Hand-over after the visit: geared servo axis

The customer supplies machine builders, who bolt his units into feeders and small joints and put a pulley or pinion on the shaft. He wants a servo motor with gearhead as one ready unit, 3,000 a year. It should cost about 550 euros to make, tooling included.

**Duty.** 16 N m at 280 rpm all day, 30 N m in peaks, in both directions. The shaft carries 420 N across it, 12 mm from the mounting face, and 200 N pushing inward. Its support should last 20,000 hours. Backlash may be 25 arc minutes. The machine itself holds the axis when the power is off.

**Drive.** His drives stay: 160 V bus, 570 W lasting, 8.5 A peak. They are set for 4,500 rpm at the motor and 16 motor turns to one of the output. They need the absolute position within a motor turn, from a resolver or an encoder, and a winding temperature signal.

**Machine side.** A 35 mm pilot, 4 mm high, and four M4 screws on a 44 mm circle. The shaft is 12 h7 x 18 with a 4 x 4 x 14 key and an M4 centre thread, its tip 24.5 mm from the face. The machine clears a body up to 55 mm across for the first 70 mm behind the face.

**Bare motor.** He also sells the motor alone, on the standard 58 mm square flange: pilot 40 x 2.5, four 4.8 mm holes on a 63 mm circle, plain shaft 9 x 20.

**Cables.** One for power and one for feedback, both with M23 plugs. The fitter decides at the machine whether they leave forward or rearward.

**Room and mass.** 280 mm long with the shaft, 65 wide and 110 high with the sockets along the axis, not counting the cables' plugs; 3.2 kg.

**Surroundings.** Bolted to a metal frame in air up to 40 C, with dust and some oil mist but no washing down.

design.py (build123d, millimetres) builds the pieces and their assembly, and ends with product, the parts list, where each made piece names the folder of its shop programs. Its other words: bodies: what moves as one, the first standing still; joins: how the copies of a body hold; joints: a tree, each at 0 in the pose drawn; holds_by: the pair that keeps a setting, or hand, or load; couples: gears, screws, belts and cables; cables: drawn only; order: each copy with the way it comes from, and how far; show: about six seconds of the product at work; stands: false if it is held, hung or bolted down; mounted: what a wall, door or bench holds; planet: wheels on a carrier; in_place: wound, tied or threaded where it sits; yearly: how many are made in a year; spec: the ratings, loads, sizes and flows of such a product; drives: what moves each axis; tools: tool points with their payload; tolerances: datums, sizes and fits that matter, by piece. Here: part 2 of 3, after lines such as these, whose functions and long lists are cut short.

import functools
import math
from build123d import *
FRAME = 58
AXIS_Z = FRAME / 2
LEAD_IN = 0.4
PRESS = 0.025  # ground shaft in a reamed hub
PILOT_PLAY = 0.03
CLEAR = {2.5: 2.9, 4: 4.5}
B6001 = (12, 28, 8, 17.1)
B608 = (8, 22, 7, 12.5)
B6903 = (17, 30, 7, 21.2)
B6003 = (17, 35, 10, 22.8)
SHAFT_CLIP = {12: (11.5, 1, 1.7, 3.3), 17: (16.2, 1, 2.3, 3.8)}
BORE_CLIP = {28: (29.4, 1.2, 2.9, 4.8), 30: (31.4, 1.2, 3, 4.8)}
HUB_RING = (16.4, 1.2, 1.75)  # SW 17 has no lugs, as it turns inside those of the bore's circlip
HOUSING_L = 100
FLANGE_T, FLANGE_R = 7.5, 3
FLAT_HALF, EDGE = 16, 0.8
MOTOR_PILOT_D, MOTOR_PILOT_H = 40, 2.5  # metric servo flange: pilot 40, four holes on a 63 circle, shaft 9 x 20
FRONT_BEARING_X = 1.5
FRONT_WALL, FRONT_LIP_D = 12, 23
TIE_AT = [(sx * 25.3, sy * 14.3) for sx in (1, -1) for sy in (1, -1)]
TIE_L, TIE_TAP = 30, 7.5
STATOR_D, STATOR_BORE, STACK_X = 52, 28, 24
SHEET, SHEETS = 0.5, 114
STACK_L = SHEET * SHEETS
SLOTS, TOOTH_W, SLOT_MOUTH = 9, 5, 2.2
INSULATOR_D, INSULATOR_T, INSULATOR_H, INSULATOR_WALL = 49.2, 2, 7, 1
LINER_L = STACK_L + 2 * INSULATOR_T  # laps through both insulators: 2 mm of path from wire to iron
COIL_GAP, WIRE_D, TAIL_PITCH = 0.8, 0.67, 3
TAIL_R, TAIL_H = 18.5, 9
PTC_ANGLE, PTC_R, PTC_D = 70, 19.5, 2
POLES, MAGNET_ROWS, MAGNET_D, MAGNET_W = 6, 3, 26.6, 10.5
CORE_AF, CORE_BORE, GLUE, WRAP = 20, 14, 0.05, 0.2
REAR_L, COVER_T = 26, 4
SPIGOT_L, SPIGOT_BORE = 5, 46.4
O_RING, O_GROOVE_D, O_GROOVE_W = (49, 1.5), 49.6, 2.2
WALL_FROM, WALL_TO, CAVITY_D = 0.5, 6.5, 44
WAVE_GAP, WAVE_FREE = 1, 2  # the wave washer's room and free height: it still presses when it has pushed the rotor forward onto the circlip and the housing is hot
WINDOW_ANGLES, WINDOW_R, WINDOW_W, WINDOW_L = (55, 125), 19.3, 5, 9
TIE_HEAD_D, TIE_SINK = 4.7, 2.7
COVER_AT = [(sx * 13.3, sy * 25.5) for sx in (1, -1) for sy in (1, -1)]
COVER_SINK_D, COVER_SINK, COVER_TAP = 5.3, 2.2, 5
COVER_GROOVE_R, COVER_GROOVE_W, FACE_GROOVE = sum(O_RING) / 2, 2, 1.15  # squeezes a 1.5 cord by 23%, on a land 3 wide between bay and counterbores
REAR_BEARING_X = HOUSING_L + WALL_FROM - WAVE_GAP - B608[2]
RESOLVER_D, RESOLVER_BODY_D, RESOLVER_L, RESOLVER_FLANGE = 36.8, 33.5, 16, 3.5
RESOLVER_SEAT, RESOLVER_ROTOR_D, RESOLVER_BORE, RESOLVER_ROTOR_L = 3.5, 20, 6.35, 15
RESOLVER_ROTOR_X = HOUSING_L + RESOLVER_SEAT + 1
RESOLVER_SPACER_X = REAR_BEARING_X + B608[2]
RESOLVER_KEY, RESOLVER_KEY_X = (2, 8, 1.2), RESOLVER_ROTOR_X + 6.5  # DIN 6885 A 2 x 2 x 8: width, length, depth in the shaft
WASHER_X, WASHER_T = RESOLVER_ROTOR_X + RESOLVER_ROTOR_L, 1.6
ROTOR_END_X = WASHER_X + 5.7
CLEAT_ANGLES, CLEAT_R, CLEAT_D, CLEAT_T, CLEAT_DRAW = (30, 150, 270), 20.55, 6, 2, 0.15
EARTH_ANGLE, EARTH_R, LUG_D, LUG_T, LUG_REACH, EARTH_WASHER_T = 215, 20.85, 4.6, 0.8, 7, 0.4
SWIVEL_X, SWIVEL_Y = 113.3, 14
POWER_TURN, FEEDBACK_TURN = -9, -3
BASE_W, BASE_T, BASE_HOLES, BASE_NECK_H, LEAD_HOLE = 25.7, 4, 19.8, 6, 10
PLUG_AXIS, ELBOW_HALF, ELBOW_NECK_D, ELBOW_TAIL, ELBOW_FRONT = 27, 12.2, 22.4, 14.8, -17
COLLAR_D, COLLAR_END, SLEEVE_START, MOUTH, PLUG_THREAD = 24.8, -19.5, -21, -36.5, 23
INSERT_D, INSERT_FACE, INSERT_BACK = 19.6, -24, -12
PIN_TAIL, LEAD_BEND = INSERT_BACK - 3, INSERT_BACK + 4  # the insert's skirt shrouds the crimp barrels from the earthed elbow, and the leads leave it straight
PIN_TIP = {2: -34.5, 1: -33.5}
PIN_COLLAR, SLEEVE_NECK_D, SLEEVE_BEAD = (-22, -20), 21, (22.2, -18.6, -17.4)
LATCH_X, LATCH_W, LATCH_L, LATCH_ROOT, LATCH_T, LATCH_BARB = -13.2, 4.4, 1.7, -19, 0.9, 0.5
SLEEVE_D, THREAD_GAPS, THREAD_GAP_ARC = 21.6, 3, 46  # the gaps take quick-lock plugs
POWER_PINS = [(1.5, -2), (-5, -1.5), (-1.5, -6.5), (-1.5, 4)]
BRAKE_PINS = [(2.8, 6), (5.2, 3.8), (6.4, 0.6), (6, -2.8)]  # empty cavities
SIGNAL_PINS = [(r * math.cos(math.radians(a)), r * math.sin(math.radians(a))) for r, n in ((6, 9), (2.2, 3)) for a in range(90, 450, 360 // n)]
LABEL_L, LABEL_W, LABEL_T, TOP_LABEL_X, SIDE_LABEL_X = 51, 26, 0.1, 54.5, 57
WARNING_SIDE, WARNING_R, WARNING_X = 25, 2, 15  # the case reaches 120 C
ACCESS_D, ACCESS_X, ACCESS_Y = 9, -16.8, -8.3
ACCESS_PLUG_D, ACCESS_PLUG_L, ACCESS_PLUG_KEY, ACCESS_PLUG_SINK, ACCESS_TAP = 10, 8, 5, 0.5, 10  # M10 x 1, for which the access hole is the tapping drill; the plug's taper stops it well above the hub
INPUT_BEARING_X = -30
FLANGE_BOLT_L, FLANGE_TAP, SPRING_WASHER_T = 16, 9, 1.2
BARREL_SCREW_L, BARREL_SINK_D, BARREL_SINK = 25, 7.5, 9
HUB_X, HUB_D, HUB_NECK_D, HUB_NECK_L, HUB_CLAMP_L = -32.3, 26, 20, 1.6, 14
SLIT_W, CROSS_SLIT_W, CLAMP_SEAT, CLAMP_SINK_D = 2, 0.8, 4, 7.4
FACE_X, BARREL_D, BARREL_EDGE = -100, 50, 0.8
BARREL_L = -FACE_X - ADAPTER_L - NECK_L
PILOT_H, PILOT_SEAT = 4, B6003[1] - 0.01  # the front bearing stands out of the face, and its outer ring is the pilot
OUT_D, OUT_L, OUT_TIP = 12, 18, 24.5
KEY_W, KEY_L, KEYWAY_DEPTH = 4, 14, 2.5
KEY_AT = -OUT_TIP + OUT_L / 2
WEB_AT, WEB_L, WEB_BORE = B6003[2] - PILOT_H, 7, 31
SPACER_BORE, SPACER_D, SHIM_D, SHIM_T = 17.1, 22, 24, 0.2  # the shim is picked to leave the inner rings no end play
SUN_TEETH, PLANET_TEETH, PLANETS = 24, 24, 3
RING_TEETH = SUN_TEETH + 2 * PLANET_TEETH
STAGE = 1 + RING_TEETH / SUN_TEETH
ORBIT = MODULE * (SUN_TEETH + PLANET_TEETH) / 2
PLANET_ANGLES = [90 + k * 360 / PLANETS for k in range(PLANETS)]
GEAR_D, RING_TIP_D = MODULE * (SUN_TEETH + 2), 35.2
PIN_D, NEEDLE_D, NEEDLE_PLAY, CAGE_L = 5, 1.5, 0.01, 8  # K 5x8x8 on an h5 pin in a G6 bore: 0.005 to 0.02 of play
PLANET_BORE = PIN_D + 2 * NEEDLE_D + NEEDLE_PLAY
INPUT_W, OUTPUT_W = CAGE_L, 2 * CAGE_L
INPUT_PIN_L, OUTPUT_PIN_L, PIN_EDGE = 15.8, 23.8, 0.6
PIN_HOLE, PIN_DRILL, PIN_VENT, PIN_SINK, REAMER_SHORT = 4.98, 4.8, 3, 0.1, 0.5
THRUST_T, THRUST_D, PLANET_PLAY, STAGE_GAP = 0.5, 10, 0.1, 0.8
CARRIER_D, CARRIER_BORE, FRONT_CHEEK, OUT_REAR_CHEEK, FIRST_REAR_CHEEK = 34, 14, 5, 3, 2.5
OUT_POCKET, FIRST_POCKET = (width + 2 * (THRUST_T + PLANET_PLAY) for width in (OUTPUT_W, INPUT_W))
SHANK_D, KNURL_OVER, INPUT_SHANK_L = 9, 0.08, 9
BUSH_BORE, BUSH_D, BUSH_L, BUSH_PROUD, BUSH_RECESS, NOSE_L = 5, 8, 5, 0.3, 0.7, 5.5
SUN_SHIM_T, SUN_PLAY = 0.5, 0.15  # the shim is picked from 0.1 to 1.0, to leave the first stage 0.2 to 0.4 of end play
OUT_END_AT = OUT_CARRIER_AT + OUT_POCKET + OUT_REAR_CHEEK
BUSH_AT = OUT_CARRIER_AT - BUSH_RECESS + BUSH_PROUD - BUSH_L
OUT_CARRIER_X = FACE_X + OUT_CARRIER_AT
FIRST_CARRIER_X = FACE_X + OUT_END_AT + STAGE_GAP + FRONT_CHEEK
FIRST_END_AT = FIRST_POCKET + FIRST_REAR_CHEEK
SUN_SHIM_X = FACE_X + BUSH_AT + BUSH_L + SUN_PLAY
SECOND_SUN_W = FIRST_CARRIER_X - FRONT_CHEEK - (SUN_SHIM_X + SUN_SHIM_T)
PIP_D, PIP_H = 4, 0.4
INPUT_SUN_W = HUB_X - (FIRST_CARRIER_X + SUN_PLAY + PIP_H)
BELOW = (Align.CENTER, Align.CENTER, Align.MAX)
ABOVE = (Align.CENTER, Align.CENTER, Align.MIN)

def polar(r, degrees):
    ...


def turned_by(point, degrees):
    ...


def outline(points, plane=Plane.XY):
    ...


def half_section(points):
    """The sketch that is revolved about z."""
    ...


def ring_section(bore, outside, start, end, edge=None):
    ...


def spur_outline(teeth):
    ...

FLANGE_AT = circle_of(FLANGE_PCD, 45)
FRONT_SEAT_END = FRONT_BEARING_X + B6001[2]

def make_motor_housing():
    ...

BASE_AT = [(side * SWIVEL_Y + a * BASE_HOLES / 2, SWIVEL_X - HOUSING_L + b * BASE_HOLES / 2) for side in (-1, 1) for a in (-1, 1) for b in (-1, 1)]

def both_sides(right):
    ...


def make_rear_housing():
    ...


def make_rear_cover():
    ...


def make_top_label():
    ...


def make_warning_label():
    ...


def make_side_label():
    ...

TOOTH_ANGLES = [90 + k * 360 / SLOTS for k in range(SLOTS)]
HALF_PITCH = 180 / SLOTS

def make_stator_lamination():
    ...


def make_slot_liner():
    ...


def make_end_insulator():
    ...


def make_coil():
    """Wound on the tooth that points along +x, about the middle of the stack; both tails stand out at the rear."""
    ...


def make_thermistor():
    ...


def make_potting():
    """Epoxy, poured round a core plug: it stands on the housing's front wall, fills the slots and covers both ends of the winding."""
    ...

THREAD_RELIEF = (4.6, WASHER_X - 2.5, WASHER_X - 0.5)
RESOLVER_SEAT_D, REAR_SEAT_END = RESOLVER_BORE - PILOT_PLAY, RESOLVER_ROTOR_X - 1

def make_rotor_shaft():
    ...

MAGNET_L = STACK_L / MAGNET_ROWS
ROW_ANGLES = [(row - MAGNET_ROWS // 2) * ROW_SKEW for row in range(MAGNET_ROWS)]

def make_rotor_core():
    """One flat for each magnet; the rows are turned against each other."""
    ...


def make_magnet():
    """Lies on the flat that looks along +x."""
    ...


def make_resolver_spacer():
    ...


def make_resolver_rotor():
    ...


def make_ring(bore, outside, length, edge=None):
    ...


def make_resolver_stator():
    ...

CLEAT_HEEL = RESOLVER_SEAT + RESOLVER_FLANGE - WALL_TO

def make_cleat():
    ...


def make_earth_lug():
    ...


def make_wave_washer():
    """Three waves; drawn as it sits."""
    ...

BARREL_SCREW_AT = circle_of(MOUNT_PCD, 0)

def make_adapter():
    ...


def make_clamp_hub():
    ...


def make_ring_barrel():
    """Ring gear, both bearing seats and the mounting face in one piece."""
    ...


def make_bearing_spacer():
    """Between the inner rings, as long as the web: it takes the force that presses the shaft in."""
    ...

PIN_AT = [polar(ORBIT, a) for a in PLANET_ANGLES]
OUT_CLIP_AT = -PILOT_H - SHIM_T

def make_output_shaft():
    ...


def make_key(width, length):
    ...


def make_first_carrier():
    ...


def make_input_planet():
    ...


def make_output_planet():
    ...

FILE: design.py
INPUT_SUN_SECTION = [(0, -INPUT_SUN_W - PIP_H), (PIP_D, -INPUT_SUN_W - PIP_H), (PIP_D + 2 * PIP_H, -INPUT_SUN_W), (GEAR_D, -INPUT_SUN_W, 0.3), (GEAR_D, 0, 0.3),
                     (SHANK_D + PRESS, 0), (SHANK_D + PRESS, INPUT_SHANK_L, LEAD_IN), (0, INPUT_SHANK_L)]
NOSE_D = BUSH_BORE - 0.1  # lets the sun float between its planets
SECOND_SUN_SECTION = [(0, -SECOND_SUN_W - NOSE_L), (NOSE_D, -SECOND_SUN_W - NOSE_L, LEAD_IN), (NOSE_D, -SECOND_SUN_W), (GEAR_D, -SECOND_SUN_W, 0.3), (GEAR_D, 0, 0.3),
                      (SHANK_D + KNURL_OVER, 0), (SHANK_D + KNURL_OVER, FRONT_CHEEK, LEAD_IN), (0, FRONT_CHEEK)]


def sun(section, width):
    with BuildPart() as gear:
        revolve(half_section(section), Axis.Z)
        with BuildSketch():
            Circle(GEAR_D)
            add(spur_outline(SUN_TEETH), mode=Mode.SUBTRACT)
        extrude(amount=-width, mode=Mode.SUBTRACT)
    return gear.part


def make_input_sun():
    """The shank is ground, to run true at the motor's speed."""
    return sun(INPUT_SUN_SECTION, INPUT_SUN_W)


def make_second_sun():
    """The shank is knurled."""
    return sun(SECOND_SUN_SECTION, SECOND_SUN_W)


# ---------------------------------------------------------------- receptacles: about the swivel's axis, mouth toward -x

BASE_SEAL = (15, 1.5)
SWIVEL_D, SWIVEL_TOP, SWIVEL_PLAY = 18, 15, 0.1
SWIVEL_SEAL, SWIVEL_SEAL_Z, SWIVEL_GROOVE = (15.5, 1.5), 8.5, (15.7, 2.1)
SNAP_RING, SNAP_Z, SNAP_T = (16.8, 19.2), 11.8, 0.8
SLEEVE_END = LATCH_X - LATCH_L / 2  # the insert's latch catches behind it
SLEEVE_TAIL = [(SLEEVE_NECK_D, SLEEVE_BEAD[1]), SLEEVE_BEAD[:2], SLEEVE_BEAD[::2], (SLEEVE_NECK_D, SLEEVE_BEAD[2]), (SLEEVE_NECK_D, SLEEVE_END), (INSERT_D, SLEEVE_END)]  # rolled into the elbow
ALONG_PLUG = Plane.YZ.shift_origin((0, 0, PLUG_AXIS)).location


def make_receptacle_flange():
    with BuildPart() as base:
        with BuildSketch():
            RectangleRounded(BASE_W, BASE_W, 2.9)
        extrude(amount=BASE_T)
        chamfer(base.edges().group_by(Axis.Z)[-1], 0.4)
        revolve(half_section([(0, BASE_T), (ELBOW_NECK_D + 0.3, BASE_T), (ELBOW_NECK_D - 0.8, BASE_NECK_H), (SWIVEL_D, BASE_NECK_H), (SWIVEL_D, SWIVEL_TOP, LEAD_IN),
                              (0, SWIVEL_TOP)]), Axis.Z)
        revolve(ring_section(SWIVEL_GROOVE[0], BASE_W, SWIVEL_SEAL_Z - SWIVEL_GROOVE[1] / 2, SWIVEL_SEAL_Z + SWIVEL_GROOVE[1] / 2), Axis.Z, mode=Mode.SUBTRACT)
        revolve(ring_section(SWIVEL_GROOVE[0] - 0.2, BASE_W, SNAP_Z, SNAP_Z + SNAP_T + 0.02), Axis.Z, mode=Mode.SUBTRACT)
        revolve(ring_section(BASE_SEAL[0] - 0.6, BASE_SEAL[0] + 2 * BASE_SEAL[1] + 0.6, 0, FACE_GROOVE), Axis.Z, mode=Mode.SUBTRACT)
        Hole(6)
        with GridLocations(BASE_HOLES, BASE_HOLES, 2, 2):
            Hole(CLEAR[2.5] / 2)
    return base.part


def make_receptacle_elbow():
    top, foot = PLUG_AXIS + 12, BASE_NECK_H + 0.05
    facets = both_sides([(4.7, -11.4), (9.4, -8.6), (ELBOW_HALF, -3.6), (ELBOW_HALF, 3), (10.6, 7), (9.3, 7.7), (8.2, 9.9), (4.8, 12)])
    with BuildPart() as elbow:
        extrude(outline(facets, Plane(ALONG_PLUG).offset(ELBOW_FRONT)), ELBOW_TAIL - ELBOW_FRONT, dir=(1, 0, 0))
        with BuildSketch(Plane.XY):
            Circle(ELBOW_TAIL)
            Rectangle(-2 * ELBOW_FRONT, 2 * ELBOW_TAIL, align=(Align.MAX, Align.CENTER))
        extrude(amount=top, mode=Mode.INTERSECT)
        revolve(half_section([(ELBOW_NECK_D, foot), (ELBOW_NECK_D, 15), (2 * ELBOW_TAIL + 0.2, PLUG_AXIS), (50, PLUG_AXIS), (50, foot)]).rotate(Axis.Z, -90), Axis.Z, 180, mode=Mode.SUBTRACT)
        revolve(half_section([(0, foot), (ELBOW_NECK_D, foot, 0.5), (ELBOW_NECK_D + 0.6, PLUG_AXIS - 3), (0, PLUG_AXIS - 3)]), Axis.Z)
        with BuildSketch(Plane.XZ):  # a lobe on each side
            with Locations((-3.5, PLUG_AXIS + 1.8)):
                Circle(4.4)
            Polygon((-7.8, PLUG_AXIS + 1.8), (-5, foot + 3), (3.5, foot + 3), (0.8, PLUG_AXIS + 1.8), align=None)
        extrude(amount=ELBOW_HALF + 0.35, both=True)
        for side in (1, -1):
            with BuildSketch(Plane.XZ.offset(side * (ELBOW_HALF + 0.35))):
                with Locations((-3.5, PLUG_AXIS + 0.2)):
                    SlotOverall(10, 6, rotation=90)
            extrude(amount=-0.7 * side, mode=Mode.SUBTRACT)
        with Locations(ALONG_PLUG):
            add(Solid.revolve(half_section([(0, ELBOW_FRONT), (COLLAR_D, ELBOW_FRONT), (COLLAR_D, COLLAR_END, 0.6), (0, COLLAR_END)]), 360, Axis.Z))
            add(Solid.revolve(half_section([(0, COLLAR_END), (SLEEVE_NECK_D, COLLAR_END), *SLEEVE_TAIL, (INSERT_D, INSERT_BACK), (17, INSERT_BACK), (17, 8, 2), (0, 8)]), 360, Axis.Z), mode=Mode.SUBTRACT)
        bore = SWIVEL_D + SWIVEL_PLAY
        revolve(half_section([(0, foot), (bore + 1.2, foot), (bore, foot + 1), (bore, SWIVEL_TOP + 0.3), (15, SWIVEL_TOP + 0.3), (15, PLUG_AXIS), (0, PLUG_AXIS)]), Axis.Z, mode=Mode.SUBTRACT)
        revolve(ring_section(SWIVEL_D, SNAP_RING[1] + SWIVEL_PLAY, SNAP_Z - 0.05, SNAP_Z + SNAP_T + 0.1), Axis.Z, mode=Mode.SUBTRACT)
        with Locations((LATCH_X, 0, top)):
            Box(LATCH_L, LATCH_W, 0.8, align=BELOW, mode=Mode.SUBTRACT)
        with Locations((LATCH_X, 0, PLUG_AXIS)):  # room for the latch, which also clocks the insert
            Box(LATCH_L, LATCH_W, INSERT_D / 2 + LATCH_BARB + 0.1, align=ABOVE, mode=Mode.SUBTRACT)
    return elbow.part


def make_snap_ring(bore, outside, thick):
    with BuildPart() as ring:
        revolve(ring_section(bore, outside, 0, thick), Axis.Z, 330)
    return ring.part


def sleeve(thread_from, thread_to):
    # The M23 x 1 thread is drawn as rings of half its depth
    root, arc = PLUG_THREAD - 0.6, 360 / THREAD_GAPS - THREAD_GAP_ARC
    rings = [(PLUG_THREAD if k % 2 else root, thread_from + k / 2) for k in range(round(2 * (thread_to - thread_from)))]
    with BuildPart() as shell:
        revolve(half_section([(INSERT_D, MOUTH), (SLEEVE_D, MOUTH, 0.3), (SLEEVE_D, SLEEVE_START), (SLEEVE_NECK_D, SLEEVE_START), *SLEEVE_TAIL]), Axis.Z)
        land = Solid.revolve(half_section([(SLEEVE_NECK_D, thread_from - 0.5), (SLEEVE_D, thread_from - 0.5), *rings, (PLUG_THREAD, SLEEVE_START), (SLEEVE_NECK_D, SLEEVE_START)]), arc, Axis.Z)
        with PolarLocations(0, THREAD_GAPS, 90 + THREAD_GAP_ARC / 2):
            add(land)
    return shell.part


def make_power_sleeve():
    return sleeve(MOUTH + 7, MOUTH + 14)


def make_feedback_sleeve():
    return sleeve(MOUTH + 1.5, MOUTH + 9.5)


def make_sleeve_seal():
    with BuildPart() as seal:
        revolve(ring_section(SLEEVE_NECK_D, 23.6, SLEEVE_START - 0.1, COLLAR_END + 0.1, 0.4), Axis.Z)
    return seal.part


def insert(pins):
    """The keyed plug that the leads end in: it goes into the sleeve's mouth until its latch snaps in."""
    skirt, rim = INSERT_D - 2 * LATCH_T, INSERT_D / 2
    with BuildPart() as body:
        revolve(half_section([(0, INSERT_FACE), (INSERT_D - 1.4, INSERT_FACE), (INSERT_D - 1.4, MOUTH + 0.6), (INSERT_D - SWIVEL_PLAY, MOUTH + 0.6), (INSERT_D - SWIVEL_PLAY, INSERT_BACK, 0.3),
                              (skirt, INSERT_BACK), (skirt, LATCH_ROOT), (0, LATCH_ROOT)]), Axis.Z)
        with Locations(*[(side * (LATCH_W / 2 + 0.3), 0, LATCH_ROOT) for side in (-1, 1)]):
            Box(0.8, INSERT_D, INSERT_BACK - LATCH_ROOT, align=(Align.CENTER, Align.MIN, Align.MIN), mode=Mode.SUBTRACT)
        barb = [(rim - 0.5, SLEEVE_END), (rim + LATCH_BARB, SLEEVE_END), (rim + LATCH_BARB, SLEEVE_END + 0.3), (rim - 0.5, SLEEVE_END + LATCH_L)]
        extrude(outline(barb, Plane.YZ), LATCH_W / 2 - 0.2, both=True)
        for d, places in pins:
            with Locations(*places):
                add(make_contact(d), mode=Mode.SUBTRACT)
    return body.part


def make_power_insert():
    return insert([(2, POWER_PINS), (1, BRAKE_PINS)])


def make_feedback_insert():
    return insert([(1, SIGNAL_PINS)])


@functools.cache
def make_contact(d):
    with BuildPart() as pin:
        revolve(half_section([(0, PIN_TIP[d]), (d, PIN_TIP[d]), (d, INSERT_FACE), (d + 0.6, INSERT_FACE), (d + 0.6, PIN_TAIL), (0, PIN_TAIL)]), Axis.Z)
        revolve(ring_section(d, d + 1.3, *PIN_COLLAR), Axis.Z)
        fillet(pin.edges().filter_by(GeomType.CIRCLE).sort_by(Axis.Z)[0], 0.45 * d)
    return pin.part


# ---------------------------------------------------------------- standard parts

def make_cap_screw(d, length):
    head, key = {2.5: (4.5, 2), 4: (7, 3)}[d]
    with BuildPart() as screw:
        revolve(half_section([(0, -length), (d, -length, 0.12 * d), (d, 0), (head, 0), (head, d, 0.1 * d), (0, d)]), Axis.Z)
        with BuildSketch(Plane.XY.offset(d)):
            RegularPolygon(key / 2, 6, major_radius=False)
        extrude(amount=-0.55 * d, mode=Mode.SUBTRACT)
    return screw.part


def make_pan_screw(length):
    with BuildPart() as screw:
        revolve(half_section([(0, -length), (2.5, -length, 0.3), (2.5, 0), (5, 0), (5, 0.9), (4.3, 1.65), (2.9, 2.1), (0, 2.1)]), Axis.Z)
        with BuildSketch(Plane.XY.offset(2.1)):
            Rectangle(2.6, 0.6)
            Rectangle(0.6, 2.6)
        extrude(amount=-1.2, mode=Mode.SUBTRACT)
    return screw.part


def make_access_plug():
    """Its slight taper isn't drawn."""
    with BuildPart() as plug:
        revolve(half_section([(0, -ACCESS_PLUG_L), (ACCESS_PLUG_D, -ACCESS_PLUG_L, 0.5), (ACCESS_PLUG_D, 0, 0.5), (0, 0)]), Axis.Z)
        with BuildSketch():
            RegularPolygon(ACCESS_PLUG_KEY / 2, 6, major_radius=False)
        extrude(amount=-ACCESS_PLUG_L / 2, mode=Mode.SUBTRACT)
    return plug.part


def make_thin_nut():
    with BuildPart() as nut:
        with BuildSketch():
            RegularPolygon(5, 6, major_radius=False)
        extrude(amount=3)
        revolve(half_section([(6, 0), (10, 0), (11.6, 0.62), (11.6, 2.38), (10, 3), (6, 3)]), Axis.Z, mode=Mode.INTERSECT)
    return nut.part


def make_planet_pin(length):
    with BuildPart() as pin:
        revolve(half_section([(0, 0), (PIN_D, 0, PIN_EDGE), (PIN_D, length, PIN_EDGE), (0, length)]), Axis.Z)
    return pin.part


def raceway(d, width):
    return [(d, width / 2 - 1.4), (d - 1.2, width / 2 - 0.6), (d - 1.2, width / 2 + 0.6), (d, width / 2 + 1.4)]


def make_inner_ring(bearing):
    bore, _, width, shoulder = bearing
    with BuildPart() as ring:
        revolve(half_section([(bore, 0, 0.3), (shoulder, 0), *raceway(shoulder, width), (shoulder, width), (bore, width, 0.3)]), Axis.Z)
    return ring.part


def make_outer_ring(bearing):
    """With its balls and seals."""
    bore, outside, width, shoulder = bearing
    lip, rim = shoulder + 0.1, outside - (shoulder - bore) * 0.8
    with BuildPart() as ring:
        revolve(half_section([(lip, 0.3), (rim, 0.3), (rim, 0), (outside, 0, 0.3), (outside, width, 0.3), (rim, width), (rim, width - 0.3), (lip, width - 0.3),
                              *raceway(lip, width)[::-1]]), Axis.Z)
    return ring.part


def make_circlip(size, way):
    """DIN 471 on a shaft (way 1) or DIN 472 in a bore (way -1)."""
    groove, thick, wide, lug = (SHAFT_CLIP if way > 0 else BORE_CLIP)[size]
    eye = groove / 2 + way * (lug / 2 + 0.1)
    gap = math.degrees((lug / 2 + 0.6) / eye)
    with BuildPart() as clip:
        revolve(ring_section(groove, groove + 2 * way * wide, 0, thick).rotate(Axis.Z, gap), Axis.Z, 360 - 2 * gap)
        with Locations(polar(eye, gap), polar(eye, -gap)):
            Cylinder(lug / 2 - 0.1, thick, align=ABOVE)
            Hole(lug / 4.5)
    return clip.part


def make_o_ring(bore, cord):
    with BuildPart() as ring:
        Torus((bore + cord) / 2, cord / 2)
    return ring.part


# ---------------------------------------------------------------- places

def station(x, turn=0, at=(0, 0)):
    """On the axis (or beside it by at), with the piece's z rearward and its y up."""
    return Plane.YZ.shift_origin((0, at[0], AXIS_Z + at[1])).offset(x).location * Rot(0, 0, turn)


def point(x, r=0, angle=0):
    y, z = polar(r, angle)
    return [x, y, AXIS_Z + z]


POWER_BASE, FEEDBACK_BASE = Pos(SWIVEL_X, -SWIVEL_Y, FRAME), Pos(SWIVEL_X, SWIVEL_Y, FRAME)
POWER, FEEDBACK = POWER_BASE * Rot(0, 0, POWER_TURN), FEEDBACK_BASE * Rot(0, 0, FEEDBACK_TURN)
STACK_END_X = STACK_X + STACK_L
WALL_X = HOUSING_L + WALL_TO
COVER_X = HOUSING_L + REAR_L
PLANET_TURN = 180 / PLANET_TEETH
OUT_PLANET_X = OUT_CARRIER_X + THRUST_T + PLANET_PLAY
FIRST_PLANET_X = FIRST_CARRIER_X + THRUST_T + PLANET_PLAY
OUT_BEARING_XS = [FACE_X - PILOT_H, FACE_X + WEB_AT + WEB_L]
LUG = station(WALL_X, EARTH_ANGLE, polar(EARTH_R, EARTH_ANGLE))

if __name__ == "__main__":
    lamination, insulator, liner, coil, magnet = make_stator_lamination(), make_end_insulator(), make_slot_liner(), make_coil(), make_magnet()
    inner_6003, outer_6003, housing_seal = make_inner_ring(B6003), make_outer_ring(B6003), make_o_ring(*O_RING)
    input_planet, output_planet, needle_cage = make_input_planet(), make_output_planet(), make_ring(PLANET_BORE - 2 * NEEDLE_D, PLANET_BORE, CAGE_L, 0.2)
    input_pin, output_pin, thrust_washer = make_planet_pin(INPUT_PIN_L), make_planet_pin(OUTPUT_PIN_L), make_ring(PIN_D + 0.1, THRUST_D, THRUST_T)
    flange_bolt, spring_washer, barrel_screw = make_cap_screw(4, FLANGE_BOLT_L), make_ring(4.1, 7, SPRING_WASHER_T), make_cap_screw(4, BARREL_SCREW_L)
    tie_screw, base_screw, short_screw, long_screw, cleat = make_cap_screw(2.5, TIE_L), make_cap_screw(2.5, 8), make_pan_screw(6), make_pan_screw(8), make_cleat()
    flange, elbow, sleeve_seal, base_seal = make_receptacle_flange(), make_receptacle_elbow(), make_sleeve_seal(), make_o_ring(*BASE_SEAL)
    thick_pin, thin_pin, swivel_seal, snap_ring = make_contact(2), make_contact(1), make_o_ring(*SWIVEL_SEAL), make_snap_ring(*SNAP_RING, SNAP_T)
    assembly = Compound(children=[
        station(0) * make_motor_housing(),  # Motor housing-1
        *[station(STACK_X + k * SHEET) * lamination for k in range(SHEETS)],  # Stator lamination
        *[place * insulator for place in (station(STACK_X) * Rot(0, 180, 0), station(STACK_END_X))],  # End insulator
        *[station(STACK_X - INSULATOR_T, a + HALF_PITCH) * liner for a in TOOTH_ANGLES],  # Slot liner
        *[station(STACK_X + STACK_L / 2, a) * coil for a in TOOTH_ANGLES],  # Coil
        station(STACK_END_X, PTC_ANGLE, polar(PTC_R, PTC_ANGLE)) * make_thermistor(),  # Thermistor-1
        station(STACK_X) * make_potting(),  # Potting-1
        station(0) * make_rotor_shaft(),  # Rotor shaft-1
        station(STACK_X) * make_rotor_core(),  # Rotor core-1
        *[station(STACK_X + row * MAGNET_L, angle + pole * 360 / POLES) * magnet for row, angle in enumerate(ROW_ANGLES) for pole in range(POLES)],  # Magnet
        station(STACK_X) * make_ring(MAGNET_D, MAGNET_D + 2 * WRAP, STACK_L),  # Rotor wrap-1
        station(FRONT_BEARING_X) * make_inner_ring(B6001),  # Front bearing inner ring-1
        station(FRONT_BEARING_X) * make_outer_ring(B6001),  # Front bearing outer ring-1
        station(FRONT_BEARING_X - BORE_CLIP[28][1], 90) * make_circlip(28, -1),  # Housing circlip-1
        station(FRONT_BEARING_X - SHAFT_CLIP[12][1], 270) * make_circlip(12, 1),  # Rotor circlip-1
        station(REAR_BEARING_X) * make_inner_ring(B608),  # Rear bearing inner ring-1
        station(REAR_BEARING_X) * make_outer_ring(B608),  # Rear bearing outer ring-1
        station(REAR_BEARING_X + B608[2]) * make_wave_washer(),  # Wave washer-1
        station(HOUSING_L) * make_rear_housing(),  # Rear housing-1
        *[station(x) * housing_seal for x in (HOUSING_L - SPIGOT_L / 2, COVER_X + FACE_GROOVE / 2)],  # Housing O-ring
        *[station(HOUSING_L + REAR_L - TIE_SINK, 0, at) * tie_screw for at in TIE_AT],  # Rear housing screw, thread lock
        station(HOUSING_L + RESOLVER_SEAT) * make_resolver_stator(),  # Resolver stator-1
        station(RESOLVER_SPACER_X) * make_resolver_spacer(),  # Resolver spacer-1
        Pos(RESOLVER_KEY_X, 0, AXIS_Z + RESOLVER_SEAT_D / 2 - RESOLVER_KEY[2]) * make_key(*RESOLVER_KEY[:2]),  # Resolver key-1
        station(RESOLVER_ROTOR_X) * make_resolver_rotor(),  # Resolver rotor-1
        station(WASHER_X) * make_ring(6.4, 12, WASHER_T),  # Resolver washer-1
        station(WASHER_X + WASHER_T) * make_thin_nut(),  # Resolver nut, thread lock-1
        *[station(WALL_X, a, polar(CLEAT_R, a)) * cleat for a in CLEAT_ANGLES],  # Resolver cleat
        *[station(WALL_X + CLEAT_HEEL + CLEAT_T, 0, polar(CLEAT_R, a)) * long_screw for a in CLEAT_ANGLES],  # Cleat screw, thread lock
        LUG * make_earth_lug(),  # Earth lug-1
        LUG * Pos(0, 0, LUG_T) * make_ring(2.7, 5.5, EARTH_WASHER_T),  # Earth washer-1
        LUG * Pos(0, 0, LUG_T + EARTH_WASHER_T) * short_screw,  # Earth screw-1
        station(COVER_X) * make_rear_cover(),  # Rear cover-1
        *[station(COVER_X + COVER_T - COVER_SINK, 0, at) * short_screw for at in COVER_AT],  # Cover screw, thread lock
        *[base * flange for base in (POWER_BASE, FEEDBACK_BASE)],  # Swivel base
        *[base * Pos(0, 0, SWIVEL_SEAL_Z) * swivel_seal for base in (POWER_BASE, FEEDBACK_BASE)],  # Swivel O-ring
        *[base * Pos(0, 0, SNAP_Z) * snap_ring for base in (POWER_BASE, FEEDBACK_BASE)],  # Swivel snap ring
        POWER * elbow,  # Power elbow-1
        POWER * ALONG_PLUG * make_power_sleeve(),  # Power sleeve-1
        POWER * ALONG_PLUG * sleeve_seal,  # Power sleeve seal-1
        POWER * ALONG_PLUG * make_power_insert(),  # Power insert-1
        *[POWER * ALONG_PLUG * Pos(*at) * thick_pin for at in POWER_PINS],  # Power contact
        FEEDBACK * elbow,  # Feedback elbow-1
        FEEDBACK * ALONG_PLUG * make_feedback_sleeve(),  # Feedback sleeve-1
        FEEDBACK * ALONG_PLUG * sleeve_seal,  # Feedback sleeve seal-1
        FEEDBACK * ALONG_PLUG * make_feedback_insert(),  # Feedback insert-1
        *[FEEDBACK * ALONG_PLUG * Pos(*at) * thin_pin for at in SIGNAL_PINS],  # Signal contact
        *[base * Pos(0, 0, FACE_GROOVE / 2) * base_seal for base in (POWER_BASE, FEEDBACK_BASE)],  # Receptacle O-ring
        *[Pos(HOUSING_L + z, y, FRAME + BASE_T) * base_screw for y, z in BASE_AT],  # Receptacle screw, thread lock
        Pos(TOP_LABEL_X, 0, FRAME) * make_top_label(),  # Top label-1
        Pos(WARNING_X, 0, FRAME) * make_warning_label(),  # Warning label-1
        station(SIDE_LABEL_X) * make_side_label(),  # Side label-1
        station(0) * make_adapter(),  # Adapter-1
        *[station(FLANGE_T, 0, at) * spring_washer for at in FLANGE_AT],  # Spring washer
        *[station(FLANGE_T + SPRING_WASHER_T, 0, at) * flange_bolt for at in FLANGE_AT],  # Flange bolt
        *[station(-BARREL_SINK, 0, at) * barrel_screw for at in BARREL_SCREW_AT],  # Barrel screw, thread lock
        station(HUB_X) * make_clamp_hub(),  # Clamp hub-1
        Pos(ACCESS_X, ACCESS_Y, AXIS_Z + CLAMP_SEAT) * make_cap_screw(4, 12),  # Clamp screw, thread lock-1
        Pos(ACCESS_X, ACCESS_Y, FRAME - ACCESS_PLUG_SINK) * make_access_plug(),  # Access plug, thread lock-1
        station(INPUT_BEARING_X) * make_inner_ring(B6903),  # Input bearing inner ring-1
        station(INPUT_BEARING_X) * make_outer_ring(B6903),  # Input bearing outer ring-1
        station(INPUT_BEARING_X - BORE_CLIP[30][1], 90) * make_circlip(30, -1),  # Bore circlip-1
        station(INPUT_BEARING_X - HUB_RING[1]) * make_snap_ring(HUB_RING[0], HUB_RING[0] + 2 * HUB_RING[2], HUB_RING[1]),  # Hub snap ring-1
        station(FACE_X + OUT_CLIP_AT - SHAFT_CLIP[17][1], 270) * make_circlip(17, 1),  # Shaft circlip-1
        station(HUB_X) * make_input_sun(),  # Input sun-1
        station(FACE_X) * make_ring_barrel(),  # Ring barrel-1
        station(FIRST_CARRIER_X) * make_first_carrier(),  # First carrier-1
        station(FIRST_CARRIER_X - FRONT_CHEEK) * make_second_sun(),  # Second sun-1
        station(SUN_SHIM_X) * make_ring(BUSH_BORE, THRUST_D, SUN_SHIM_T),  # Sun shim-1
        *[station(FIRST_CARRIER_X + FIRST_END_AT - PIN_SINK - INPUT_PIN_L, 0, at) * input_pin for at in PIN_AT],  # Input planet pin
        *[station(FIRST_PLANET_X, PLANET_TURN, at) * input_planet for at in PIN_AT],  # Input planet
        *[station(FIRST_PLANET_X, 0, at) * needle_cage for at in PIN_AT],  # Input needle cage
        *[station(FACE_X + OUT_END_AT - PIN_SINK - OUTPUT_PIN_L, 0, at) * output_pin for at in PIN_AT],  # Output planet pin
        *[station(OUT_PLANET_X, PLANET_TURN, at) * output_planet for at in PIN_AT],  # Output planet
        *[station(OUT_PLANET_X + row * CAGE_L, 0, at) * needle_cage for row in (0, 1) for at in PIN_AT],  # Output needle cage
        *[station(x + off, 0, at) * thrust_washer for x, pocket in ((FIRST_CARRIER_X, FIRST_POCKET), (OUT_CARRIER_X, OUT_POCKET)) for off in (0, pocket - THRUST_T) for at in PIN_AT],  # Thrust washer
        station(FACE_X) * make_output_shaft(),  # Output shaft-1
        station(FACE_X + BUSH_AT) * make_ring(BUSH_BORE, BUSH_D + PRESS, BUSH_L, 0.3),  # Sun bush-1
        *[station(x) * inner_6003 for x in OUT_BEARING_XS],  # Output bearing inner ring
        *[station(x) * outer_6003 for x in OUT_BEARING_XS],  # Output bearing outer ring
        station(FACE_X + WEB_AT) * make_bearing_spacer(),  # Bearing spacer-1
        station(FACE_X + OUT_CLIP_AT) * make_ring(SPACER_BORE, SHIM_D, SHIM_T),  # Shim-1
        Pos(FACE_X + KEY_AT, 0, AXIS_Z + OUT_D / 2 - KEYWAY_DEPTH) * make_key(KEY_W, KEY_L),  # Key-1
    ])


# ---------------------------------------------------------------- the product

def copies(name, count, first=1):
    return [f"{name}-{k}" for k in range(first, first + count)]


def made(folder, material, finish, **more):
    return {"folder": folder, "material": material, "finish": finish, **more}


def bought(name, material, finish, grams=None, **more):
    return {"bought": name, "material": material, "finish": finish, **({"grams": grams} if grams else {}), **more}


def seat(d, z, size, ra=0.8, position=0.03):
    return {"at": [d / 2, 0, z], "size": size, "position": position, "ra": ra}


def level(r, z, place=0.05, angle=0):
    return {"at": [*polar(r, angle), z], "place": place}


def pin_holes(*levels):
    return [{"at": [*at, z], "d": PIN_HOLE, "size": "H6", "position": 0.02, "ra": 0.8} for at in PIN_AT for z in levels]


def held(datums, *features):
    return {"general": "ISO 2768-mK", "datums": [list(at) for at in datums], "features": list(features)}


def listed(frame):
    return list(frame.position)


def heading(frame, way):
    return list((frame * Pos(*way)).position - frame.position)


AHEAD, BEHIND, UP, DOWN = [-1, 0, 0], [1, 0, 0], [0, 0, 1], [0, 0, -1]


def put(names, way, travel):
    return {"put": [names] if isinstance(names, str) else names, "from": way, "travel": travel}


def group(name, steps):
    return {"group": name, "steps": steps}


def planet_steps(stage, washers, rows):
    """Each planet takes its needles aside, and slides into its pocket between two washers; the pins go in last, to their shoulders."""
    steps = []
    for k, angle in zip(EACH, PLANET_ANGLES):
        name, outward = f"{stage} planet", [0, *polar(1, angle)]
        cages = [put(f"{stage} needle cage-{k + row * PLANETS}", BEHIND, OUTPUT_W + 2) for row in range(rows)]
        steps += [group(f"{name} {k} with needles", [{"put": [f"{name}-{k}"]}, *cages]),
                  put([f"Thrust washer-{washers + k}", f"Thrust washer-{washers + PLANETS + k}"], outward, 15), put(f"@{name} {k} with needles", outward, 15)]
    return [*steps, put(copies(f"{stage} planet pin", PLANETS), BEHIND, OUTPUT_PIN_L + 2)]


def tail(coil, side):
    """The start (side -1) or end (side 1) of a coil."""
    y, z = turned_by((TAIL_R, side * TAIL_PITCH / 2), TOOTH_ANGLES[coil])
    return ["frame", [STACK_END_X + TAIL_H, y, AXIS_Z + z]]


def link(coil, other, side, r):
    """A sleeved link round the rear of the winding, from a coil's end to another coil."""
    start, end = TOOTH_ANGLES[coil] + 24, TOOTH_ANGLES[other] + side * 4 - 20
    count = max(round((end - start) / 30), 0)
    angles = [start + (end - start) * k / count for k in range(count + 1)] if count else [(start + end) / 2]
    bow = [["frame", point(STACK_END_X + TAIL_H + 4.5, r, a), [0, *polar(1, a + 90)]] for a in angles]
    return {"d": 0.8, "finish": "copper", "through": [[*tail(coil, 1), BEHIND], *bow, [*tail(other, side), AHEAD]]}


def into_plug(body, swivel, side, lane, pin):
    """Up through the shelf and the swivel, and forward into a contact's crimp barrel."""
    at = [SWIVEL_X + lane[0], side * SWIVEL_Y + lane[1]]
    return [["frame", [*at, FRAME - 3], UP], ["frame", [*at, FRAME + 9], UP],
            *[[body, listed(swivel * ALONG_PLUG * Pos(*pin, z)), heading(swivel, AHEAD)] for z in (LEAD_BEND, PIN_TAIL)]]


def through_window(angle):
    return [["frame", point(x, WINDOW_R + 0.9, angle), BEHIND] for x in (HOUSING_L + WALL_FROM + 1.5, WALL_X)]


def lead(d, colour, through):
    return {"d": d, "finish": colour + " plastic", "through": through}

# Supply and signals, all from the drive in its cabinet, which holds the fuses and does the emergency stop:
#   U, V, W: 160 V bus, 4 A lasting, 8.5 A peak with this gearhead (the motor bears 17 A); power contacts 1, 4 and 3 (30 A) and 0.5 mm2 PTFE leads to coils 1, 2 and 3;
#            links carry each phase on through every third coil to the star point on coils 7, 8 and 9
#   earth: power contact 2 to the lug on the rear housing; four more cavities, left empty, serve the brake version
#   resolver: 7 V 10 kHz 50 mA excitation, sine and cosine, six leads to signal contacts 1 to 6
#   PTC thermistor: two leads to signal contacts 7 and 8
# The leads wear glass sleeving through windows and shelf. They have 35 mm to spare, to be crimped in front of the elbow's mouth and to let it turn; they are drawn bare and taut
CABLES = [
    *[link(k, k + 3, -1, 17.5 + 1.5 * (k % 3)) for k in range(6)],
    *[link(k, k + 1, 1, TAIL_R) for k in (6, 7)],
    *[lead(1.3, colour, [[*tail(k, -1), BEHIND], *through_window(WINDOW_ANGLES[1] + 4.5 * (k - 1)), *into_plug("power swivel", POWER, -1, lane, POWER_PINS[pin])])
      for k, (colour, lane, pin) in enumerate((("blue", (1, 1.4), 0), ("brown", (2.5, 0.4), 3), ("black", (0.8, -0.6), 2)))],
    lead(1.3, "green", [["frame", listed(LUG * Pos(0, -LUG_REACH, 1.4)), heading(LUG, (0, -1, 0))], ["frame", point(SWIVEL_X - 0.5, 20.5, 160), [0, *polar(1, 70)]],
                        *into_plug("power swivel", POWER, -1, (-0.5, -2.2), POWER_PINS[1])]),
    *[lead(0.7, colour, [["frame", point(SWIVEL_X + 1.2 * (k % 3), RESOLVER_BODY_D / 2, 52 - 6 * (k // 3)), [0, *polar(1, 60)]],
                         *into_plug("feedback swivel", FEEDBACK, 1, (1.2 * (k % 3), -1 + 1.5 * (k // 3)), SIGNAL_PINS[k])])
      for k, colour in enumerate(("red", "black", "yellow", "blue", "white", "orange"))],
    *[lead(0.7, "white", [["frame", point(STACK_END_X + TAIL_H, PTC_R + 0.45 * side, PTC_ANGLE), BEHIND], *through_window(WINDOW_ANGLES[0] + 2 * side),
                          *into_plug("feedback swivel", FEEDBACK, 1, (-1.8, side), SIGNAL_PINS[6 + (side > 0)])]) for side in (-1, 1)],
]

POWER_UNIT, POWER_PLUG = "M23 right-angle swivel receptacle housing, power", "M23 power insert, 8-way with 4 crimp pins, 630 V 30 A"
FEEDBACK_UNIT, FEEDBACK_PLUG = "M23 right-angle swivel receptacle housing, signal", "M23 signal insert, 12 crimp pins, 160 V 7 A"
RESOLVER_UNIT = "frameless resolver size 15, two-pole, 7 V 10 kHz"
POWER_SHELL, POWER_INSERT = ["Power elbow-1", "Power sleeve-1", "Power sleeve seal-1"], ["Power insert-1", *copies("Power contact", 4)]
FEEDBACK_SHELL, FEEDBACK_INSERT = ["Feedback elbow-1", "Feedback sleeve-1", "Feedback sleeve seal-1"], ["Feedback insert-1", *copies("Signal contact", 12)]
LAMINATIONS, MAGNETS = copies("Stator lamination", SHEETS), copies("Magnet", POLES * MAGNET_ROWS)
EACH = range(1, PLANETS + 1)
MOTOR_BLACK, ZINC_GREY = "#1c2029 paint", "#8b9298 zinc"

product = {
    "name": "Servo motor with planetary gearhead",
    "yearly": 3000,
    "pieces": {
        "Motor housing": made("motor_housing", "aluminium A380", MOTOR_BLACK),
        "Rear housing": made("rear_housing", "aluminium A380", MOTOR_BLACK),
        "Rear cover": made("rear_cover", "aluminium A380", MOTOR_BLACK),
        "Stator lamination": made("stator_lamination", "electrical steel M400-50A", "steel"),
        "End insulator": made("end_insulator", "PPS-GF40", "#b9a98a plastic"),
        # All 42CrMo4 is bought quenched and tempered, at about 30 HRC
        "Rotor shaft": made("rotor_shaft", "alloy steel 42CrMo4", "steel", threads=[{"male": True, "d": 6, "pitch": 1, "from": [0, 0, THREAD_RELIEF[2]], "to": [0, 0, ROTOR_END_X]}]),
        "Rotor core": made("rotor_core", "free-cutting steel 11SMnPb30", "steel"),
        "Resolver spacer": made("resolver_spacer", "free-cutting steel 11SMnPb30", "steel"),
        "Adapter": made("adapter", "aluminium 6061-T6", "#22252b paint"),
        "Clamp hub": made("clamp_hub", "alloy steel 42CrMo4", "blackened steel"),
        "Input sun": made("input_sun", "case-hardening steel 16MnCr5", "steel"),
        "Second sun": made("second_sun", "case-hardening steel 16MnCr5", "steel"),
        "Input planet": made("input_planet", "case-hardening steel 16MnCr5", "steel"),
        "Output planet": made("output_planet", "case-hardening steel 16MnCr5", "steel"),
        "First carrier": made("first_carrier", "alloy steel 42CrMo4", "steel"),
        "Output shaft": made("output_shaft", "alloy steel 42CrMo4", "steel"),
        "Ring barrel": made("ring_barrel", "alloy steel 42CrMo4", "#2a272b paint", inside="steel"),
        "Bearing spacer": made("bearing_spacer", "free-cutting steel 11SMnPb30", "steel"),
        "Slot liner": bought("slot liner, aramid paper 0.25, creased", "aramid paper", "#efe6c6 plastic", 0.4),
        "Coil": bought("enamelled copper wire 0.67, class H, 36 turns, 0.26 ohm", "copper", "copper", 16.7),
        "Thermistor": bought("PTC thermistor 155 C, DIN 44081", "ceramic", "blue plastic"),
        "Potting": bought("two-part epoxy potting resin, class F", "epoxy", "#3a3430 plastic", 47),
        "Magnet": bought("NdFeB loaf magnet N38SH, 10.5 x 3.25 x 18.8, crown radius 13.3", "NdFeB", "nickel", 4.3),
        "Rotor wrap": bought("aramid fibre band 0.2, laid in epoxy", "fabric", "#b9a23a plastic", 1.3),
        # All five ball bearings have C3 clearance, FKM seals on both sides and grease for 150 C, which their numbers leave out; the 6003 and 6903 also seal the gears in
        "Front bearing inner ring": {"bought": "BEARING 6001"},
        "Front bearing outer ring": {"bought": "BEARING 6001"},
        "Rear bearing inner ring": {"bought": "BEARING 608"},
        "Rear bearing outer ring": {"bought": "BEARING 608"},
        "Input bearing inner ring": {"bought": "BEARING 6903"},
        "Input bearing outer ring": {"bought": "BEARING 6903"},
        "Output bearing inner ring": {"bought": "BEARING 6003"},
        "Output bearing outer ring": {"bought": "BEARING 6003"},
        "Housing circlip": bought("circlip DIN 472 28 x 1.2", "spring steel", "blackened steel", flexible=True),
        "Rotor circlip": bought("circlip DIN 471 12 x 1", "spring steel", "blackened steel", flexible=True),
        "Bore circlip": bought("circlip DIN 472 30 x 1.2", "spring steel", "blackened steel", flexible=True),
        "Shaft circlip": bought("circlip DIN 471 17 x 1", "spring steel", "blackened steel", flexible=True),
        "Hub snap ring": bought("snap ring for shafts SW 17 x 1.2", "spring steel", "blackened steel", flexible=True),
        "Wave washer": bought(f"wave spring washer 21.4 x 16.2 x 0.25 for bearing 608, free height {WAVE_FREE:.1f}", "spring steel", "blackened steel", flexible=True),
        "Housing O-ring": {"bought": "ORING 49x1.5", "material": "rubber FKM"},
        "Receptacle O-ring": {"bought": "ORING 15x1.5", "material": "rubber FKM"},
        "Rear housing screw, thread lock": {"bought": "ISO4762 M2.5x30"},
        "Resolver stator": bought(RESOLVER_UNIT, "steel", "steel", 58),
        "Resolver rotor": bought(RESOLVER_UNIT, "steel", "steel", 24),
        "Resolver key": bought("parallel key DIN 6885 A 2 x 2 x 8", "steel C45", "steel"),
        "Resolver washer": {"bought": "ISO7089 M6"},
        "Resolver nut, thread lock": {"bought": "ISO4035 M6"},
        "Resolver cleat": bought("synchro clamp 6 for M2.5", "stainless steel 303", "stainless steel"),
        "Cleat screw, thread lock": {"bought": "ISO7045 M2.5x8"},
        "Earth lug": bought("crimp ring terminal M2.5, 0.5 mm2", "copper", "tin"),
        "Earth washer": bought("serrated lock washer DIN 6798 A 2.7", "spring steel", "zinc steel"),
        "Earth screw": {"bought": "ISO7045 M2.5x6"},
        "Cover screw, thread lock": {"bought": "ISO7045 M2.5x6"},
        "Receptacle screw, thread lock": {"bought": "ISO4762 M2.5x8", "finish": "blackened steel"},
        # Base, swivel O-ring and snap ring are sold in one unit with the elbow; they are listed apart so that the base's screws go in first
        "Swivel base": bought("swivel base for M23 right-angle receptacles, flange 25.7", "zinc", ZINC_GREY, 17),
        "Swivel O-ring": {"bought": "ORING 15.5x1.5", "material": "rubber FKM"},
        "Swivel snap ring": bought("snap ring 18 x 0.8", "spring steel", "steel", flexible=True),
        "Power elbow": bought(POWER_UNIT, "zinc", ZINC_GREY, 42),
        "Power sleeve": bought(POWER_UNIT, "brass", "nickel", 11),
        "Power sleeve seal": bought(POWER_UNIT, "rubber FKM", "black rubber"),
        "Power insert": bought(POWER_PLUG, "PA6", "#8c2026 plastic"),
        "Power contact": bought(POWER_PLUG, "brass", "gold"),
        "Feedback elbow": bought(FEEDBACK_UNIT, "zinc", ZINC_GREY, 42),
        "Feedback sleeve": bought(FEEDBACK_UNIT, "brass", "nickel", 11),
        "Feedback sleeve seal": bought(FEEDBACK_UNIT, "rubber FKM", "black rubber"),
        "Feedback insert": bought(FEEDBACK_PLUG, "PA6", "#b5a878 plastic"),
        "Signal contact": bought(FEEDBACK_PLUG, "brass", "gold"),
        "Top label": bought("self-adhesive polyester label 51 x 26", "PET", "#d2d3c8 plastic"),
        "Side label": bought("self-adhesive polyester rating label 51 x 26", "PET", "#d2d3c8 plastic"),
        "Warning label": bought("self-adhesive polyester hot-surface sign ISO 7010 W017, side 25", "PET", "#f2c200 plastic"),
        "Spring washer": bought("spring washer DIN 7980 4", "spring steel", "zinc steel"),
        "Flange bolt": {"bought": "ISO4762 M4x16", "finish": "zinc steel"},
        "Barrel screw, thread lock": {"bought": "ISO4762 M4x25"},
        "Clamp screw, thread lock": {"bought": "ISO4762 M4x12", "finish": "blackened steel"},
        "Access plug, thread lock": bought("taper screw plug DIN 906 M10 x 1, hexagon socket", "steel", "blackened steel"),
        "Input planet pin": bought("hardened and ground needle roller DIN 5402-3 5 x 15.8 G2", "bearing steel 100Cr6", "steel"),
        "Output planet pin": bought("hardened and ground needle roller DIN 5402-3 5 x 23.8 G2", "bearing steel 100Cr6", "steel"),
        "Input needle cage": bought("needle roller cage K 5x8x8", "bearing steel 100Cr6", "steel", 0.7),
        "Output needle cage": bought("needle roller cage K 5x8x8", "bearing steel 100Cr6", "steel", 0.7),
        "Thrust washer": bought("hardened thrust washer DIN 988 5 x 10 x 0.5", "spring steel", "steel"),
        "Sun bush": bought("sintered bronze bush DIN 1850-3 J 5 x 8 x 5", "sintered bronze", "bronze"),
        "Shim": bought("shim ring DIN 988 17 x 24 x 0.2", "spring steel", "steel"),
        "Sun shim": bought("hardened shim ring DIN 988 5 x 10, 0.1 to 1.0 as measured", "spring steel", "steel"),
        "Key": bought("parallel key DIN 6885 A 4 x 4 x 14", "steel C45", "blackened steel"),
    },
    "bodies": {
        "frame": ["Motor housing-1"],
        "output": ["Output shaft-1", "Key-1", "Sun bush-1", "Shim-1", "Shaft circlip-1", "Bearing spacer-1", *copies("Output bearing inner ring", 2),
                   *copies("Output planet pin", 3), *copies("Thrust washer", 6, 7)],
        "first carrier": ["First carrier-1", "Second sun-1", "Sun shim-1", *copies("Input planet pin", 3), *copies("Thrust washer", 6)],
        "rotor": ["Rotor shaft-1", "Rotor core-1", *MAGNETS, "Rotor wrap-1", "Front bearing inner ring-1", "Rear bearing inner ring-1", "Rotor circlip-1", "Resolver rotor-1",
                  "Resolver spacer-1", "Resolver key-1", "Resolver washer-1", "Resolver nut, thread lock-1", "Clamp hub-1", "Clamp screw, thread lock-1", "Input bearing inner ring-1", "Hub snap ring-1", "Input sun-1"],
        **{f"input planet {k}": [f"Input planet-{k}", f"Input needle cage-{k}"] for k in EACH},
        **{f"output planet {k}": [f"Output planet-{k}", f"Output needle cage-{k}", f"Output needle cage-{k + PLANETS}"] for k in EACH},
        "power swivel": POWER_SHELL + POWER_INSERT,
        "feedback swivel": FEEDBACK_SHELL + FEEDBACK_INSERT,
    },
    "joins": [
        *[[a, b, "glue"] for a, b in zip(LAMINATIONS, LAMINATIONS[1:])],
        *[[name, "Motor housing-1", "press"] for name in LAMINATIONS],
        *[[name, "Potting-1", "glue"] for name in (*copies("Coil", SLOTS), *copies("Slot liner", SLOTS), *copies("End insulator", 2), "Thermistor-1", "Motor housing-1")],
        ["Rotor core-1", "Rotor shaft-1", "press"],
        *[[name, other, "glue"] for name in MAGNETS for other in ("Rotor core-1", "Rotor wrap-1")],
        ["Front bearing inner ring-1", "Rotor shaft-1", "press"], ["Rear bearing inner ring-1", "Rotor shaft-1", "press"],
        ["Top label-1", "Motor housing-1", "glue"], ["Side label-1", "Motor housing-1", "glue"], ["Warning label-1", "Motor housing-1", "glue"],
        ["Access plug, thread lock-1", "Adapter-1", "glue"],  # by the thread lock, which a hex key breaks
        ["Clamp hub-1", "Rotor shaft-1", "clamp"], ["Input sun-1", "Clamp hub-1", "press"], ["Input bearing inner ring-1", "Clamp hub-1", "press"],
        ["Second sun-1", "First carrier-1", "press"],
        *[[pin, "First carrier-1", "press"] for pin in copies("Input planet pin", 3)],
        *[[name, "Output shaft-1", "press"] for name in ("Key-1", "Sun bush-1", *copies("Output planet pin", 3), *copies("Output bearing inner ring", 2))],
        ["Output bearing outer ring-1", "Ring barrel-1", "press"],  # the other outer rings slide in
        ["Resolver key-1", "Rotor shaft-1", "press"],
        ["Power insert-1", "Power sleeve-1", "snap"], ["Feedback insert-1", "Feedback sleeve-1", "snap"],
    ],
    "joints": [
        {"name": "output", "type": "hinge", "on": "frame", "moves": "output", "at": point(FACE_X + WEB_AT + WEB_L / 2), "axis": BEHIND},
        {"name": "first carrier", "type": "hinge", "on": "frame", "moves": "first carrier", "at": point(FACE_X + BUSH_AT + BUSH_L / 2), "axis": BEHIND},
        {"name": "rotor", "type": "hinge", "on": "frame", "moves": "rotor", "at": point(STACK_X + STACK_L / 2), "axis": BEHIND},
        *[{"name": f"input planet {k}", "type": "hinge", "on": "first carrier", "moves": f"input planet {k}", "at": point(FIRST_PLANET_X + INPUT_W / 2, ORBIT, a), "axis": BEHIND}
          for k, a in zip(EACH, PLANET_ANGLES)],
        *[{"name": f"output planet {k}", "type": "hinge", "on": "output", "moves": f"output planet {k}", "at": point(OUT_PLANET_X + OUTPUT_W / 2, ORBIT, a), "axis": BEHIND}
          for k, a in zip(EACH, PLANET_ANGLES)],
        # Each swivel turns until it meets its neighbour as drawn; turning the neighbour shifts these ends by up to 12 degrees
        {"name": "power swivel", "type": "hinge", "on": "frame", "moves": "power swivel", "at": [SWIVEL_X, -SWIVEL_Y, FRAME + BASE_NECK_H], "axis": UP, "range": [-3, 206],
         "holds_by": ["Swivel O-ring-1", "Power elbow-1"]},
        {"name": "feedback swivel", "type": "hinge", "on": "frame", "moves": "feedback swivel", "at": [SWIVEL_X, SWIVEL_Y, FRAME + BASE_NECK_H], "axis": UP, "range": [-198, 3],
         "holds_by": ["Swivel O-ring-2", "Feedback elbow-1"]},
    ],
    # The rotor drives and the output follows; the train is listed from the output back, as the drive is rated there
    "couples": [
        *[{"follows": f"output planet {k}", "drive": "output", "ratio": -RING_TEETH / PLANET_TEETH, "between": [f"Output planet-{k}", "Ring barrel-1"], "planet": True} for k in EACH],
        {"follows": "first carrier", "drive": "output", "ratio": STAGE, "between": ["Second sun-1", "Output planet-1"], "planet": True},
        *[{"follows": f"input planet {k}", "drive": "first carrier", "ratio": -RING_TEETH / PLANET_TEETH, "between": [f"Input planet-{k}", "Ring barrel-1"], "planet": True} for k in EACH],
        {"follows": "rotor", "drive": "first carrier", "ratio": STAGE, "between": ["Input sun-1", "Input planet-1"], "planet": True},
    ],
    "drives": [{"joint": "output", "by": ["Potting-1", "Rotor core-1"], "rated": 16, "peak": 30, "speed": 1680, "brake": False}],
    "tools": [{"on": "Output shaft-1", "at": point(FACE_X - 12), "payload_kg": 43}],
    "cables": CABLES,
    "order": [
        group("stator", [
            {"put": LAMINATIONS[:1]}, *[put(name, BEHIND, 5) for name in LAMINATIONS[1:]],
            put(copies("Slot liner", SLOTS), BEHIND, LINER_L + 5), put("End insulator-1", AHEAD, 10), put("End insulator-2", BEHIND, 10),
            {"put": copies("Coil", SLOTS), "in_place": "wound"}]),
        group("rotor", [
            {"put": ["Rotor shaft-1"]}, put("Rotor core-1", BEHIND, 105),
            *[put(name, [0, *polar(1, k * 360 / POLES + ROW_ANGLES[k // POLES])], 10) for k, name in enumerate(MAGNETS)],
            {"put": ["Rotor wrap-1"], "in_place": "wound"}, put(["Rear bearing inner ring-1", "Rear bearing outer ring-1"], BEHIND, 40),
            put("Resolver spacer-1", BEHIND, 30), put("Resolver key-1", UP, 5)]),
        group("rear end", [{"put": ["Rear housing-1"]}, put("Housing O-ring-1", AHEAD, 15), put("Wave washer-1", AHEAD, 15)]),
        group("output carrier", [{"put": ["Output shaft-1"]}, put("Sun bush-1", BEHIND, 30), *planet_steps("Output", 2 * PLANETS, 2)]),
        group("first stage", [{"put": ["First carrier-1"]}, put("Second sun-1", AHEAD, 10), *planet_steps("Input", 0, 1), put("Sun shim-1", AHEAD, 10)]),
        group("input end", [
            {"put": ["Adapter-1"]}, put(["Input bearing inner ring-1", "Input bearing outer ring-1"], AHEAD, 15), put("Bore circlip-1", AHEAD, 10),
            group("hub", [{"put": ["Clamp hub-1"]}, put("Input sun-1", AHEAD, 15)]), put("@hub", BEHIND, 50), put("Hub snap ring-1", AHEAD, 20)]),
        # The bearings are pushed in by their outer rings. A sleeve backs the front inner ring while the shaft is pressed in, and the spacer the rear one.
        # The first stage's end play is gauged against the input end before its shim is picked.
        group("gearhead", [
            {"put": ["Ring barrel-1"]}, put(["Output bearing inner ring-1", "Output bearing outer ring-1"], AHEAD, 15), put("Bearing spacer-1", BEHIND, BARREL_L),
            put(["Output bearing inner ring-2", "Output bearing outer ring-2"], BEHIND, BARREL_L),
            put("@output carrier", BEHIND, 100), put("Shim-1", AHEAD, 25), put("Shaft circlip-1", AHEAD, 25),
            put("@first stage", BEHIND, 55), put("@input end", BEHIND, 25), put(copies("Barrel screw, thread lock", 4), BEHIND, 40)]),
        {"put": ["Motor housing-1"]},
        put("@stator", BEHIND, 90), put("Thermistor-1", BEHIND, 25), {"put": ["Potting-1"], "in_place": "poured"},
        put(["Front bearing inner ring-1", "Front bearing outer ring-1"], AHEAD, 15), put("Housing circlip-1", AHEAD, 10),
        put("@rotor", BEHIND, 125), put("Rotor circlip-1", AHEAD, 25),
        put("@rear end", BEHIND, 40), put(copies("Rear housing screw, thread lock", 4), BEHIND, 40),
        put("Resolver rotor-1", BEHIND, 25), put("Resolver washer-1", BEHIND, 10), put("Resolver nut, thread lock-1", BEHIND, 10), put("Resolver stator-1", BEHIND, 25),
        put(copies("Resolver cleat", 3), BEHIND, 25), put(copies("Cleat screw, thread lock", 3), BEHIND, 30),
        put("Earth lug-1", BEHIND, 25), put("Earth washer-1", BEHIND, 25), put("Earth screw-1", BEHIND, 30),
        # The bare leads are drawn up through base and elbow and out at the mouth; there they are crimped and latched into the insert, which goes in last.
        put(copies("Receptacle O-ring", 2), UP, 10), put(copies("Swivel base", 2), UP, 10), put(copies("Receptacle screw, thread lock", 8), UP, 25),
        put(copies("Swivel O-ring", 2), UP, 15), put(copies("Swivel snap ring", 2), UP, 10), put(POWER_SHELL, UP, 15), put(FEEDBACK_SHELL, UP, 45),
        put(POWER_INSERT, heading(POWER, AHEAD), 32), put(FEEDBACK_INSERT, heading(FEEDBACK, AHEAD), 32),
        group("cover", [{"put": ["Rear cover-1"]}, put("Housing O-ring-2", AHEAD, 5)]), put("@cover", BEHIND, 10), put(copies("Cover screw, thread lock", 4), BEHIND, 12),
        # The clamp is drawn tight before the flange bolts, so that the motor centres on the hub within its pilot's play.
        put("@gearhead", AHEAD, 25), put("Clamp screw, thread lock-1", UP, 40),
        *[{"put": [f"{name}-{k + 1}"], "path": [[20, 0, 0], [0, *at]]} for name in ("Spring washer", "Flange bolt") for k, at in enumerate(FLANGE_AT)],
        put("Access plug, thread lock-1", UP, 15),
        put("Key-1", UP, 10), put("Top label-1", UP, 10), put("Side label-1", [0, -1, 0], 10), put("Warning label-1", UP, 10),
    ],
    "show": [{"move": {"output": 360}, "seconds": 2}, {"move": {"output": 90}, "seconds": 1.5}, {"move": {"output": 180}, "seconds": 0.7},
             {"move": {"power swivel": 100}, "seconds": 0.9}, {"move": {"power swivel": 0}, "seconds": 0.9}],
    "spec": {"grams": 2700, "size": [255, 58, 97], "volts": 160, "watts": 570, "rpm": 4500,
             "mates": [["Ring barrel-1", "PCD 44"], ["Output shaft-1", "M4"]],
             "loads": [{"joint": "output", "newton_metres": 16}, {"on": "Output shaft-1", "newtons": 420, "way": DOWN, "at": point(FACE_X - 12)},
                       {"on": "Output shaft-1", "newtons": 200, "way": BEHIND, "at": point(FACE_X - OUT_TIP)}]},
    "tolerances": {
        "Motor housing": held([(FLAT_HALF + 8, 0, 0), (MOTOR_PILOT_D / 2, 0, -1)], seat(MOTOR_PILOT_D - PILOT_PLAY, -1, "js6"), seat(B6001[1], FRONT_SEAT_END - 2, "H6"),
                              seat(STATOR_D, HOUSING_L - 4, "JS7"), level(FRAME / 2 - 1.5, HOUSING_L), level(FRONT_LIP_D / 2 + 1, FRONT_SEAT_END)),
